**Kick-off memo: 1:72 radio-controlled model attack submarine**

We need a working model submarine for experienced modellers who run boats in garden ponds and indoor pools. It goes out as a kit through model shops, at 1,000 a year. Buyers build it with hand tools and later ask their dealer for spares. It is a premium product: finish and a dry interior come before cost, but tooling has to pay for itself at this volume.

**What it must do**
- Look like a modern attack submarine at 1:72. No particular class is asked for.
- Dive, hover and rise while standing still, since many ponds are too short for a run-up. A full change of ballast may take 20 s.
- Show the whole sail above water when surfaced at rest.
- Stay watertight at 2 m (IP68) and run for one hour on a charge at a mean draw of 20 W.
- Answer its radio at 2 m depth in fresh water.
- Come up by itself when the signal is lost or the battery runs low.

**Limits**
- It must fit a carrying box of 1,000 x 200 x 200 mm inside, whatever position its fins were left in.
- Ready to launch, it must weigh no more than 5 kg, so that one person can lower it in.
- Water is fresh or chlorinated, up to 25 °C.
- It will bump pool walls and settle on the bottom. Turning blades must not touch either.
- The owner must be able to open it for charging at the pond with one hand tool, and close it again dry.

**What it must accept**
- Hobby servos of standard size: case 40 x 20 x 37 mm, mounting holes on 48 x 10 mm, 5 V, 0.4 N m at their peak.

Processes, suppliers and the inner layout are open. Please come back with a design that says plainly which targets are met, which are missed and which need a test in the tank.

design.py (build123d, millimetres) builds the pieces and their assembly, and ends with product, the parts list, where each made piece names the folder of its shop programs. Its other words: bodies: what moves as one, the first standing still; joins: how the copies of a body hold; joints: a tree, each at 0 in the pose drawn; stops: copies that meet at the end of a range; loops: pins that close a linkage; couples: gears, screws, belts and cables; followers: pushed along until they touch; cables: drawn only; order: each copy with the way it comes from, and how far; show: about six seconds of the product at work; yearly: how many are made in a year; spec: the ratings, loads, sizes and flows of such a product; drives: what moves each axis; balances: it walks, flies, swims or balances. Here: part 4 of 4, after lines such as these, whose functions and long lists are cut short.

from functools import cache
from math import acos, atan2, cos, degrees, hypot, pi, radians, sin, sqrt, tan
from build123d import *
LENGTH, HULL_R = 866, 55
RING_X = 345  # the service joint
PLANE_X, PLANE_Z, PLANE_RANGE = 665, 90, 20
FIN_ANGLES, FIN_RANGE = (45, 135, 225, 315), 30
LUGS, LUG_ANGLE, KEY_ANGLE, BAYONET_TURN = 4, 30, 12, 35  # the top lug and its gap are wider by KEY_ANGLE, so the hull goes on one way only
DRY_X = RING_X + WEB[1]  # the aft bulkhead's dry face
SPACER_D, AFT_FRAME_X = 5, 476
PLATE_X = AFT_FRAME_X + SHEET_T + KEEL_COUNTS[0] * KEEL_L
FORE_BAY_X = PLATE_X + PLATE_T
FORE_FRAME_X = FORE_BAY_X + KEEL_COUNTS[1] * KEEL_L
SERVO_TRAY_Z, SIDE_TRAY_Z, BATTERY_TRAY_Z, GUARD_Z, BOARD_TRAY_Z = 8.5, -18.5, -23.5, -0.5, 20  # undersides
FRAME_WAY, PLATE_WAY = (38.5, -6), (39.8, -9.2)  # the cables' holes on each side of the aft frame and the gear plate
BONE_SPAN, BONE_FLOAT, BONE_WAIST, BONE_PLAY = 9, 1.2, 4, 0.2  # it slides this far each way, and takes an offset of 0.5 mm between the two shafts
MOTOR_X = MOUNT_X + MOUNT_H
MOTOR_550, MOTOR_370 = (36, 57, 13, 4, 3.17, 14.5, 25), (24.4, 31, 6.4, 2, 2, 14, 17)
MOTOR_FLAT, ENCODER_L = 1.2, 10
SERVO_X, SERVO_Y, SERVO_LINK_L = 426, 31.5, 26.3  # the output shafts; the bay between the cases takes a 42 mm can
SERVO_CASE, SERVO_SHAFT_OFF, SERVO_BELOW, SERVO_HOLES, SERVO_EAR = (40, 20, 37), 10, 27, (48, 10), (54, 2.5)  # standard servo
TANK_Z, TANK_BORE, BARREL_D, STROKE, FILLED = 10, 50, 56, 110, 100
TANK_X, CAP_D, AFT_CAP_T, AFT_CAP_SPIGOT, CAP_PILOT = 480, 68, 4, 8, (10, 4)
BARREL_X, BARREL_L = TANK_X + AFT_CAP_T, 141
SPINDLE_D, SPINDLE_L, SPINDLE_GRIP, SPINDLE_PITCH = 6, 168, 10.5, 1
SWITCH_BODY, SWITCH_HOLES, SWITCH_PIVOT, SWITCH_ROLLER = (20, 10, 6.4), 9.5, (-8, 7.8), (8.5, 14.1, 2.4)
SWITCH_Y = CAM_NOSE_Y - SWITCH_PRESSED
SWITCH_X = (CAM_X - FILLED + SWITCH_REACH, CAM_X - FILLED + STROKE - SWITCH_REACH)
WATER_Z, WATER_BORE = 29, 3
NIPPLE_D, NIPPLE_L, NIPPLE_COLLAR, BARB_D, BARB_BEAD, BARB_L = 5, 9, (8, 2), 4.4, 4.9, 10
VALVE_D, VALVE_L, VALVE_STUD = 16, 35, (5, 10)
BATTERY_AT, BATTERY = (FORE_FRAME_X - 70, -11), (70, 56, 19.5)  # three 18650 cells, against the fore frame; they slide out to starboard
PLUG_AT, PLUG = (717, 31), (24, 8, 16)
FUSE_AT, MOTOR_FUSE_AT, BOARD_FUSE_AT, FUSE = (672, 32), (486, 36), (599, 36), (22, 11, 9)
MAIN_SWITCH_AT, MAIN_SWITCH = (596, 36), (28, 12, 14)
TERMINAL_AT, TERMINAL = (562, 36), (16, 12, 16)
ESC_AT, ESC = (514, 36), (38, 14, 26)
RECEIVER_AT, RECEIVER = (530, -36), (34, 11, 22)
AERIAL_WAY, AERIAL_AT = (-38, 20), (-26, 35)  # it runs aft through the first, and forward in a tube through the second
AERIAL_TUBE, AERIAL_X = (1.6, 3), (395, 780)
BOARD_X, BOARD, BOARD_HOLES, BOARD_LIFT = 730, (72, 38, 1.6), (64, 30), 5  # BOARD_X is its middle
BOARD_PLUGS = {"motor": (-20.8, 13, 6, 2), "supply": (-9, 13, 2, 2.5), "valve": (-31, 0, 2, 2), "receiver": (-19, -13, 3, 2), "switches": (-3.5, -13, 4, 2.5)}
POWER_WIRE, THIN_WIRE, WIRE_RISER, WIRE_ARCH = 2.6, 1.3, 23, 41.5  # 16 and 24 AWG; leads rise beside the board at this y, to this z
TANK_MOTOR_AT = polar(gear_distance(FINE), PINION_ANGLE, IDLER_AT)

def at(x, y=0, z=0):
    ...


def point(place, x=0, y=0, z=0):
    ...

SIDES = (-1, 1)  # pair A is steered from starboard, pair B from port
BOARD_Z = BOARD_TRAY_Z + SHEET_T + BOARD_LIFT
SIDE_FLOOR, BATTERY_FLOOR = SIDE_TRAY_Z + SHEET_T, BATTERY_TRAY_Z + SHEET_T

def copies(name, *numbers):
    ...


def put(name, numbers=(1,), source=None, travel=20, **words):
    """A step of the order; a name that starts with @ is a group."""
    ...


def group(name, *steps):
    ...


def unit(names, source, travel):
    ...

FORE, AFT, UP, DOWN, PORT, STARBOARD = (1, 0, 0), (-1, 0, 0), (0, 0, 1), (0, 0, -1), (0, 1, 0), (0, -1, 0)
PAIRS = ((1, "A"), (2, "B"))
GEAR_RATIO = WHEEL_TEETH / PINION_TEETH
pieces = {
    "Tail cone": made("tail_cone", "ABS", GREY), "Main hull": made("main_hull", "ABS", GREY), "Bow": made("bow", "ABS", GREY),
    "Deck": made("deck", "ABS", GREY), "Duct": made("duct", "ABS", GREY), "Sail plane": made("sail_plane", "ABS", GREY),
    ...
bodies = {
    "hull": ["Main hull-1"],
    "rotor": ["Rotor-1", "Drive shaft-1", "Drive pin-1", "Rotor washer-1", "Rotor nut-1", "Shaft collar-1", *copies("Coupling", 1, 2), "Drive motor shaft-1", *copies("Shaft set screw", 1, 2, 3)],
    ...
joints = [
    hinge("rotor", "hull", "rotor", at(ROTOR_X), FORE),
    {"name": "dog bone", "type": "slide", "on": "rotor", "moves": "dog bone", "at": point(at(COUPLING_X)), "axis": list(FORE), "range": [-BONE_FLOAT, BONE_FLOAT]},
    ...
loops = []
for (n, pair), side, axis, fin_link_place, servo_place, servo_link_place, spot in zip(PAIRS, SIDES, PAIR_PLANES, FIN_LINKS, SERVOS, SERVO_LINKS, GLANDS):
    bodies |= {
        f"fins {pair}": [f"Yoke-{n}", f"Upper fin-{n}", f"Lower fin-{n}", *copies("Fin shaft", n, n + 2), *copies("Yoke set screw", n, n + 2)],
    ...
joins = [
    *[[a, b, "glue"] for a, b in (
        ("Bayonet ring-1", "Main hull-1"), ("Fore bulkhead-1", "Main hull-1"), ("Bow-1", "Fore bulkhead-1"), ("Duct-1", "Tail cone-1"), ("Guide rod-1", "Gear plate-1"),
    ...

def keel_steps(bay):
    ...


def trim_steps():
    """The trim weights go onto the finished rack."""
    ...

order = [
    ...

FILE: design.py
    put("@tank", source=FORE, travel=350), put("Receiver", [1], STARBOARD), *[put(name, [1], PORT) for name in ("Motor fuse", "Speed controller", "Terminal block", "Magnetic switch", "Board fuse")], *keel_steps(1),
    group("battery tray", put("Battery tray"), put("Fuse", [1], UP), put("Battery plug", [1], UP)), put("@battery tray", source=FORE, travel=140), put("Battery guard", [1], FORE, 140),
    group("board tray", put("Board tray"), put("Board screw", range(1, 5), DOWN), put("Board spacer", range(1, 5), UP), put("Ballast board", [1], UP), put("Board nut", range(1, 5), UP),
          *[unit([f"End switch-{n}", f"End switch lever-{n}"], DOWN, 10) for n in (1, 2)], put("Switch screw", range(1, 5), UP), put("Switch nut", range(1, 5), DOWN)),
    put("@board tray", path=[[10, 0, 0], [0, 0, 40]]), put("Battery bay spacer", [1, 2], FORE, 140), put("Spacer washer", [7, 8], FORE),
    put("Fore frame", [1], FORE), put("Frame washer", range(1, 5), FORE), put("Frame nut", range(1, 5), FORE), put("Aerial tube", [1], FORE, 390),
    *trim_steps(),
    put("Battery", [1], STARBOARD, 80), put("Battery strap", in_place="wound"),
    group("hull", put("Main hull"), put("Bayonet ring", [1], AFT, 35), put("Lock insert", [1], UP), put("Fore bulkhead", [1], FORE), put("Bow", [1], FORE, 70), put("Deck magnet", range(1, 5), UP), put("Test port", [1], UP)),
    put("@hull", source=FORE, travel=450, turn={"at": point(at(RING_X)), "axis": list(FORE), "angle": BAYONET_TURN}), put("Lock screw", [1], UP),
    put("Test O-ring", [1], UP), put("Test plug", [1], UP),
    group("deck", put("Deck"), put("Deck magnet", range(5, 9), DOWN),
          group("sail", put("Plane rod"), put("Plane collar", [1], PORT, 35), put("Stop screw", [1], AFT), put("Friction ring", [1], STARBOARD, 30), put("Friction ring", [2], PORT, 30),
                put("Sail port", [1], PORT, 35), put("Sail starboard", [1], STARBOARD, 35), put("Sail plane", [1], PORT), put("Sail plane", [2], STARBOARD)),
          put("@sail", source=UP)),
    put("@deck", source=UP),
]


# Wiring. It all lies on the rack, so no lead crosses a joint.

def lead(d, colour, *corners):
    """A wire along straight runs, its corners rounded to a little over three diameters."""
    corners = [Vector(point(at(*corner))) for corner in corners]
    runs = [(b - a).normalized() for a, b in zip(corners, corners[1:])]
    stations = [(corners[0], runs[0])]
    for corner, before, after in zip(corners[1:], runs, runs[1:]):
        cut = 3.3 * d * tan(radians(before.get_angle(after) / 2))
        stations += [(corner - before * cut, before), (corner + after * cut, after)]
    stations.append((corners[-1], runs[-1]))
    return {"d": d, "finish": f"{colour} rubber", "through": [["hull", [round(v, 2) for v in place], [round(v, 3) for v in run]] for place, run in stations]}


def pole(plug, number):
    """Where a socket's pole lies on the board."""
    x, y, poles, pitch = BOARD_PLUGS[plug]
    along = (number - (poles + 1) / 2) * pitch
    return (x, y + along) if plug == "valve" else (x + along, y)


def into_plug(plug, number, z):
    """The last corners of a lead that rises beside the board from the height z and comes down into a socket."""
    x, y = pole(plug, number)
    riser = WIRE_RISER if y > 0 else -WIRE_RISER
    return [(BOARD_X + x, riser, z), (BOARD_X + x, riser, WIRE_ARCH), (BOARD_X + x, y, WIRE_ARCH), (BOARD_X + x, y, BOARD_Z + BOARD[2])]


def faces_of(place, sizes):
    """The stations of an electric unit's aft and fore faces."""
    return place[0], place[0] + sizes[0]


PLUG_X, MAIN_SWITCH_X = faces_of(PLUG_AT, PLUG), faces_of(MAIN_SWITCH_AT, MAIN_SWITCH)
FUSE_X, MOTOR_FUSE_X, BOARD_FUSE_X = [faces_of(place, FUSE) for place in (FUSE_AT, MOTOR_FUSE_AT, BOARD_FUSE_AT)]
TERMINAL_X, ESC_X, RECEIVER_X = faces_of(TERMINAL_AT, TERMINAL), faces_of(ESC_AT, ESC), faces_of(RECEIVER_AT, RECEIVER)
PLUG_Y, POWER_Y, RECEIVER_Y = PLUG_AT[1], ESC_AT[1], RECEIVER_AT[1]
FRAME_Y, FRAME_Z = FRAME_WAY
INNER_Y, OUTER_Y, LOW_Z, HIGH_Z = PLATE_WAY[0] - 0.4, PLATE_WAY[0] + 2.2, PLATE_WAY[1] - 1.4, PLATE_WAY[1] + 1.4  # the lanes through the grommets
SIDE_Y = 43.2  # the lane outside the units on the side trays


def power_leads(colour, battery_x, plug_z, lane_z, unit_z):
    """One pole from the battery to the speed controller, along the port side. The red one passes through the fuse."""
    fused, over_strap = colour == "red", BATTERY_FLOOR + BATTERY[2] - 2.3
    runs = [[(battery_x, BATTERY_AT[1] + BATTERY[1] / 2, over_strap), (battery_x, PLUG_Y, over_strap), *[(PLUG_X[1] + x, PLUG_Y, plug_z) for x in (4, 0)]]]
    if fused:
        runs.append([(PLUG_X[0], PLUG_Y, plug_z), (FUSE_X[1], PLUG_Y, plug_z)])
    start = [(x, PLUG_Y, plug_z) for x in ((FUSE_X[0], FUSE_X[0] - 5) if fused else (PLUG_X[0], FUSE_X[0] + 5))]
    lane = [(x, INNER_Y, lane_z) for x in (FORE_BAY_X + 5, PLATE_X - 10)]
    runs.append(start + lane + [(MAIN_SWITCH_X[1] + x, POWER_Y + 2, unit_z) for x in (3, 0)])
    runs += [[(fore[0], POWER_Y, unit_z), (aft[1], POWER_Y, unit_z)] for fore, aft in ((MAIN_SWITCH_X, TERMINAL_X), (TERMINAL_X, ESC_X))]
    return [lead(POWER_WIRE, colour, *run) for run in runs]


def board_supply_leads():
    """The red pole stays 16 AWG as far as its own fuse."""
    fuse_z = SIDE_FLOOR + MAIN_SWITCH[2] + FUSE[2] / 2

    def to_board(number, lane_z):
        last = into_plug("supply", number, 12)
        return [(PLATE_X - 4, OUTER_Y, lane_z), (last[0][0], OUTER_Y, lane_z), *last]

    return [lead(POWER_WIRE, "red", *[(TERMINAL_X[1] + x, POWER_Y, -1.5) for x in (0, 4)], *[(BOARD_FUSE_X[0] - x, POWER_Y, fuse_z) for x in (6, 0)]),
            lead(THIN_WIRE, "red", *[(BOARD_FUSE_X[1] + x, POWER_Y + 4, fuse_z) for x in (0, 5)], *to_board(2, HIGH_Z - 0.6)),
            lead(THIN_WIRE, "black", *[(TERMINAL_X[1] + x, POWER_Y + 4, -5) for x in (0, 5)], *[(x, SIDE_Y, LOW_Z + 0.6) for x in (MAIN_SWITCH_X[0] - 4, MAIN_SWITCH_X[1] + 4)], *to_board(1, LOW_Z + 0.6))]


def drive_motor_leads():
    """The blue one passes through the motor's fuse."""
    tag_x, tag_y, low, high = MOTOR_X + MOTOR_550[1] + 3, MOTOR_550[6] / 2, FRAME_Z - 2.3, FRAME_Z + 1.7
    return [lead(POWER_WIRE, "blue", (ESC_X[0], FRAME_Y, low), (MOTOR_FUSE_X[1], FRAME_Y, low)),
            lead(POWER_WIRE, "blue", (MOTOR_FUSE_X[0], FRAME_Y, low), (tag_x, FRAME_Y, low), (tag_x, -tag_y, -11), (tag_x, -tag_y, -1.5)),
            lead(POWER_WIRE, "yellow", (ESC_X[0], FRAME_Y, high), (tag_x, FRAME_Y, high), (tag_x, tag_y + 0.25, 0))]


def over_battery(y, z, top, earlier=0):
    """The corners of a starboard lead that passes the gear plate and rises, so that the trim weights and the battery come out under it."""
    return [(FORE_BAY_X + 5 - earlier, y, z), (FORE_BAY_X + 15 - earlier, y, top)]


def tank_motor_leads():
    """Six cores: the motor's two poles outermost, and the encoder's supply and two channels between them."""
    cap_x, leads = FORE_BAY_X + MOTOR_370[1] + ENCODER_L, []
    for number, colour in enumerate(("red", "blue", "yellow", "green", "black", "white"), 1):
        z = TANK_MOTOR_AT[1] - 1.5 * number
        leads.append(lead(THIN_WIRE, colour, *[(cap_x + x, TANK_MOTOR_AT[0], z) for x in (0, 4)], *into_plug("motor", number, z)))
    return leads


def tank_leads(colour, number):
    """One pole of the tank's valve and of each end switch."""
    x, y = pole("valve", 3 - number)
    offset, arch = 1.8 * (number - 1.5), WIRE_ARCH + 1.5 - 1.5 * number
    frame_y, frame_z, lane_z, top = -FRAME_Y - 2.7, FRAME_Z + offset, PLATE_WAY[1] + offset, 10 + offset
    valve_x, riser_x = AFT_FRAME_X - 11 + 2 * number, BOARD_X - 21 - 2.5 * number
    from_valve = [(valve_x, *corner) for corner in ((-VALVE_D / 2, WATER_Z), (-24, WATER_Z), (-24, 5), (frame_y, 5), (frame_y, frame_z))]
    along = [(AFT_FRAME_X + 8, frame_y, frame_z), (RECEIVER_X[0] - 10, -SIDE_Y, lane_z), (PLATE_X - 20, -SIDE_Y, lane_z), (PLATE_X - 6, -OUTER_Y, lane_z)]
    riser = [(riser_x, *corner) for corner in ((-OUTER_Y, top), (-WIRE_RISER, top), (-WIRE_RISER, arch))]
    leads = [lead(THIN_WIRE, colour, *from_valve, *along, *over_battery(-OUTER_Y, lane_z, top, offset), *riser, (BOARD_X + x, y, arch), (BOARD_X + x, y, BOARD_Z + BOARD[2]))]

    tag_y, tag_z = SWITCH_Y - 6.5, BOARD_TRAY_Z - SWITCH_BODY[2] / 2
    for skip, middle, inner_pole in zip((0, 2), SWITCH_X, (1, 2)):
        tag_x, run_y, last = middle + (8 if number == 1 else -8), tag_y - (5 if number == inner_pole else 7), into_plug("switches", number + skip, tag_z)
        leads.append(lead(THIN_WIRE, "white", (tag_x, tag_y, tag_z), (tag_x, run_y, tag_z), (last[0][0], run_y, tag_z), *last))
    return leads


def servo_leads(colour, offset):
    """One core of the flat leads from both servos and from the speed controller to the receiver."""
    servo_x, across_x, z, lane_y = SERVO_X + SERVO_SHAFT_OFF, AFT_FRAME_X - 5, offset - 16, 0.3 - FRAME_Y
    to_receiver = lambda x, lane: [(x, lane_y, lane), (AFT_FRAME_X + 8, lane_y, lane), (RECEIVER_X[0] - 8, RECEIVER_Y, lane), (RECEIVER_X[0], RECEIVER_Y, lane)]
    under_tank = lambda x, side, face_y: [(x + offset, face_y, -12), (x + offset, side * 25, -12), (x + offset, side * 18, -22)]
    return [lead(THIN_WIRE, colour, (servo_x, -SERVO_Y, z), (servo_x + 6, -SERVO_Y, z), *to_receiver(across_x - 13, FRAME_Z + 2 + offset)),
            lead(THIN_WIRE, colour, (servo_x, SERVO_Y, z), (across_x, SERVO_Y, z), (across_x, -20, z), *to_receiver(across_x, FRAME_Z - 2 + offset)),
            lead(THIN_WIRE, colour, *under_tank(RECEIVER_X[0] + 5, 1, POWER_Y - ESC[1] / 2), *under_tank(RECEIVER_X[0] + 5, -1, RECEIVER_Y + RECEIVER[1] / 2)[::-1])]


def receiver_leads():
    """Signal and ground to the board, and the aerial: 0.57 m, along the top of the rack and away from the other leads."""
    (way_y, way_z), turn_x = AERIAL_WAY, AERIAL_X[0] - 11
    rise = [(RECEIVER_X[0] + 10, way_y, z) for z in (SIDE_FLOOR + RECEIVER[2], way_z)]
    leads = [lead(1, "grey", *rise, (turn_x, *AERIAL_WAY), (turn_x, AERIAL_AT[0], way_z + 3), (turn_x, *AERIAL_AT), (AERIAL_X[1], *AERIAL_AT))]
    for colour, number, z, top in (("orange", 1, HIGH_Z - 0.5, 7), ("brown", 3, LOW_Z + 0.5, 5)):
        last = into_plug("receiver", number, top)
        start = [(RECEIVER_X[1], RECEIVER_Y, z), (RECEIVER_X[1] + 8, RECEIVER_Y, z), (PLATE_X - 40, -INNER_Y, z)]
        leads.append(lead(THIN_WIRE, colour, *start, *over_battery(-INNER_Y, z, top, z - PLATE_WAY[1]), (last[0][0], -INNER_Y, top), *last))
    return leads


# Rails
#   11.1 V, 15 A: battery, XT60 plug, blade fuse, magnetic switch (it cuts everything, through the hull), terminal block
#       speed controller (60 A), then a 5 A fuse: drive motor, 2 A cruising and 3.6 A at its rated torque; stalled, its 12 A blow the fuse within 2 s
#       2 A fuse, then the ballast board: valve on a MOSFET, 0.17 A; tank motor on a DRV8871 limited to 1.9 A, through both end switches in series,
#           each of which breaks the motor's current at its end of the stroke, and has a diode for the way back
#   5 V, 3 A, from the speed controller: receiver, and from it both servos, 0.8 A each at their peak
#   5 V, 0.1 A, from the board's own regulator: the tank motor's encoder and the controller, which counts the piston's place from the empty end,
#       and is to empty the tank when the signal is lost or the battery runs low; its firmware is left out
cables = [
    *power_leads("red", FORE_FRAME_X - 4, -16, LOW_Z, -11), *power_leads("black", FORE_FRAME_X - 13, -8, HIGH_Z, -5), *drive_motor_leads(), *board_supply_leads(),
    *tank_motor_leads(), *tank_leads("red", 1), *tank_leads("black", 2),
    *servo_leads("brown", -THIN_WIRE), *servo_leads("red", 0), *servo_leads("orange", THIN_WIRE), *receiver_leads(),
]

product = {
    "name": "Radio-controlled model submarine, 1:72",
    "yearly": 1000,
    "pieces": pieces,
    "bodies": bodies,
    "joins": joins,
    "joints": joints,
    "loops": loops,
    "stops": [{"joint": "sail planes", "at": side * PLANE_RANGE, "between": ["Stop screw-1", "Sail port-1"]} for side in SIDES]
    + [{"joint": "dog bone", "at": side * BONE_FLOAT, "between": ["Dog bone-1", cup]} for side, cup in zip(SIDES, copies("Coupling", 1, 2))],
    "couples": [
        {"follows": "spindle nut", "drive": "ballast piston", "ratio": -360 / SPINDLE_PITCH, "between": ["Spindle nut-1", "Spindle-1"]},
        {"follows": "idler", "drive": "spindle nut", "ratio": -GEAR_RATIO, "between": ["Idler gear-1", "Nut wheel-1"]},
        {"follows": "tank rotor", "drive": "idler", "ratio": -GEAR_RATIO, "between": ["Pinion-1", "Idler gear-1"]},
    ],
    "followers": [{"joint": f"{end} switch", "between": [f"End switch lever-{n}", "Switch cam-1"], "toward": -1} for n, end in ((1, "empty"), (2, "full"))],
    "drives": [
        {"joint": "rotor", "by": ["Drive motor-1", "Drive motor shaft-1"], "rated": 0.045, "peak": 0.18, "speed": 36000},
        *[{"joint": f"fins {pair}", "by": [f"Servo-{n}", f"Servo output-{n}"], "rated": 0.15, "peak": 0.4, "speed": 330} for n, pair in PAIRS],
        {"joint": "ballast piston", "by": ["Tank motor-1", "Tank motor shaft-1"], "rated": 120, "peak": 350, "speed": 7.5},
    ],
    "balances": True,  # it swims
    "cables": cables,
    "order": order,
    "show": [
        {"move": {"ballast piston": -FILLED}, "seconds": 1},
        {"move": {"ballast piston": STROKE - FILLED, "sail planes": 15}, "seconds": 1},
        *[{"move": {"rotor": 540 * k, "fins A": a * FIN_RANGE, "fins B": b * FIN_RANGE}, "seconds": 0.6, "steady": True}
          for k, (a, b) in enumerate(((1, 1), (-1, -1), (1, -1), (-1, 1), (1, 0), (0, -1)), 1)],
        {"move": {"rotor": 3600, "fins B": 0, "ballast piston": 0, "sail planes": 0}, "seconds": 0.6, "steady": True},
    ],
    "spec": {
        "size": [LENGTH, None, None],
        "grams": 4300,
        "volts": 11.1, "watts": 20, "run_hours": 1, "depth_m": 2, "ip": 68,
        "flows": [{"of": "water", "bar": 0.3, "in": point(at(DRY_X - NIPPLE_L + 1, 0, WATER_Z)), "out": point(at(BARREL_X + AFT_CAP_SPIGOT + 5, 0, WATER_Z)), "bore": 2.5}],
    },
}
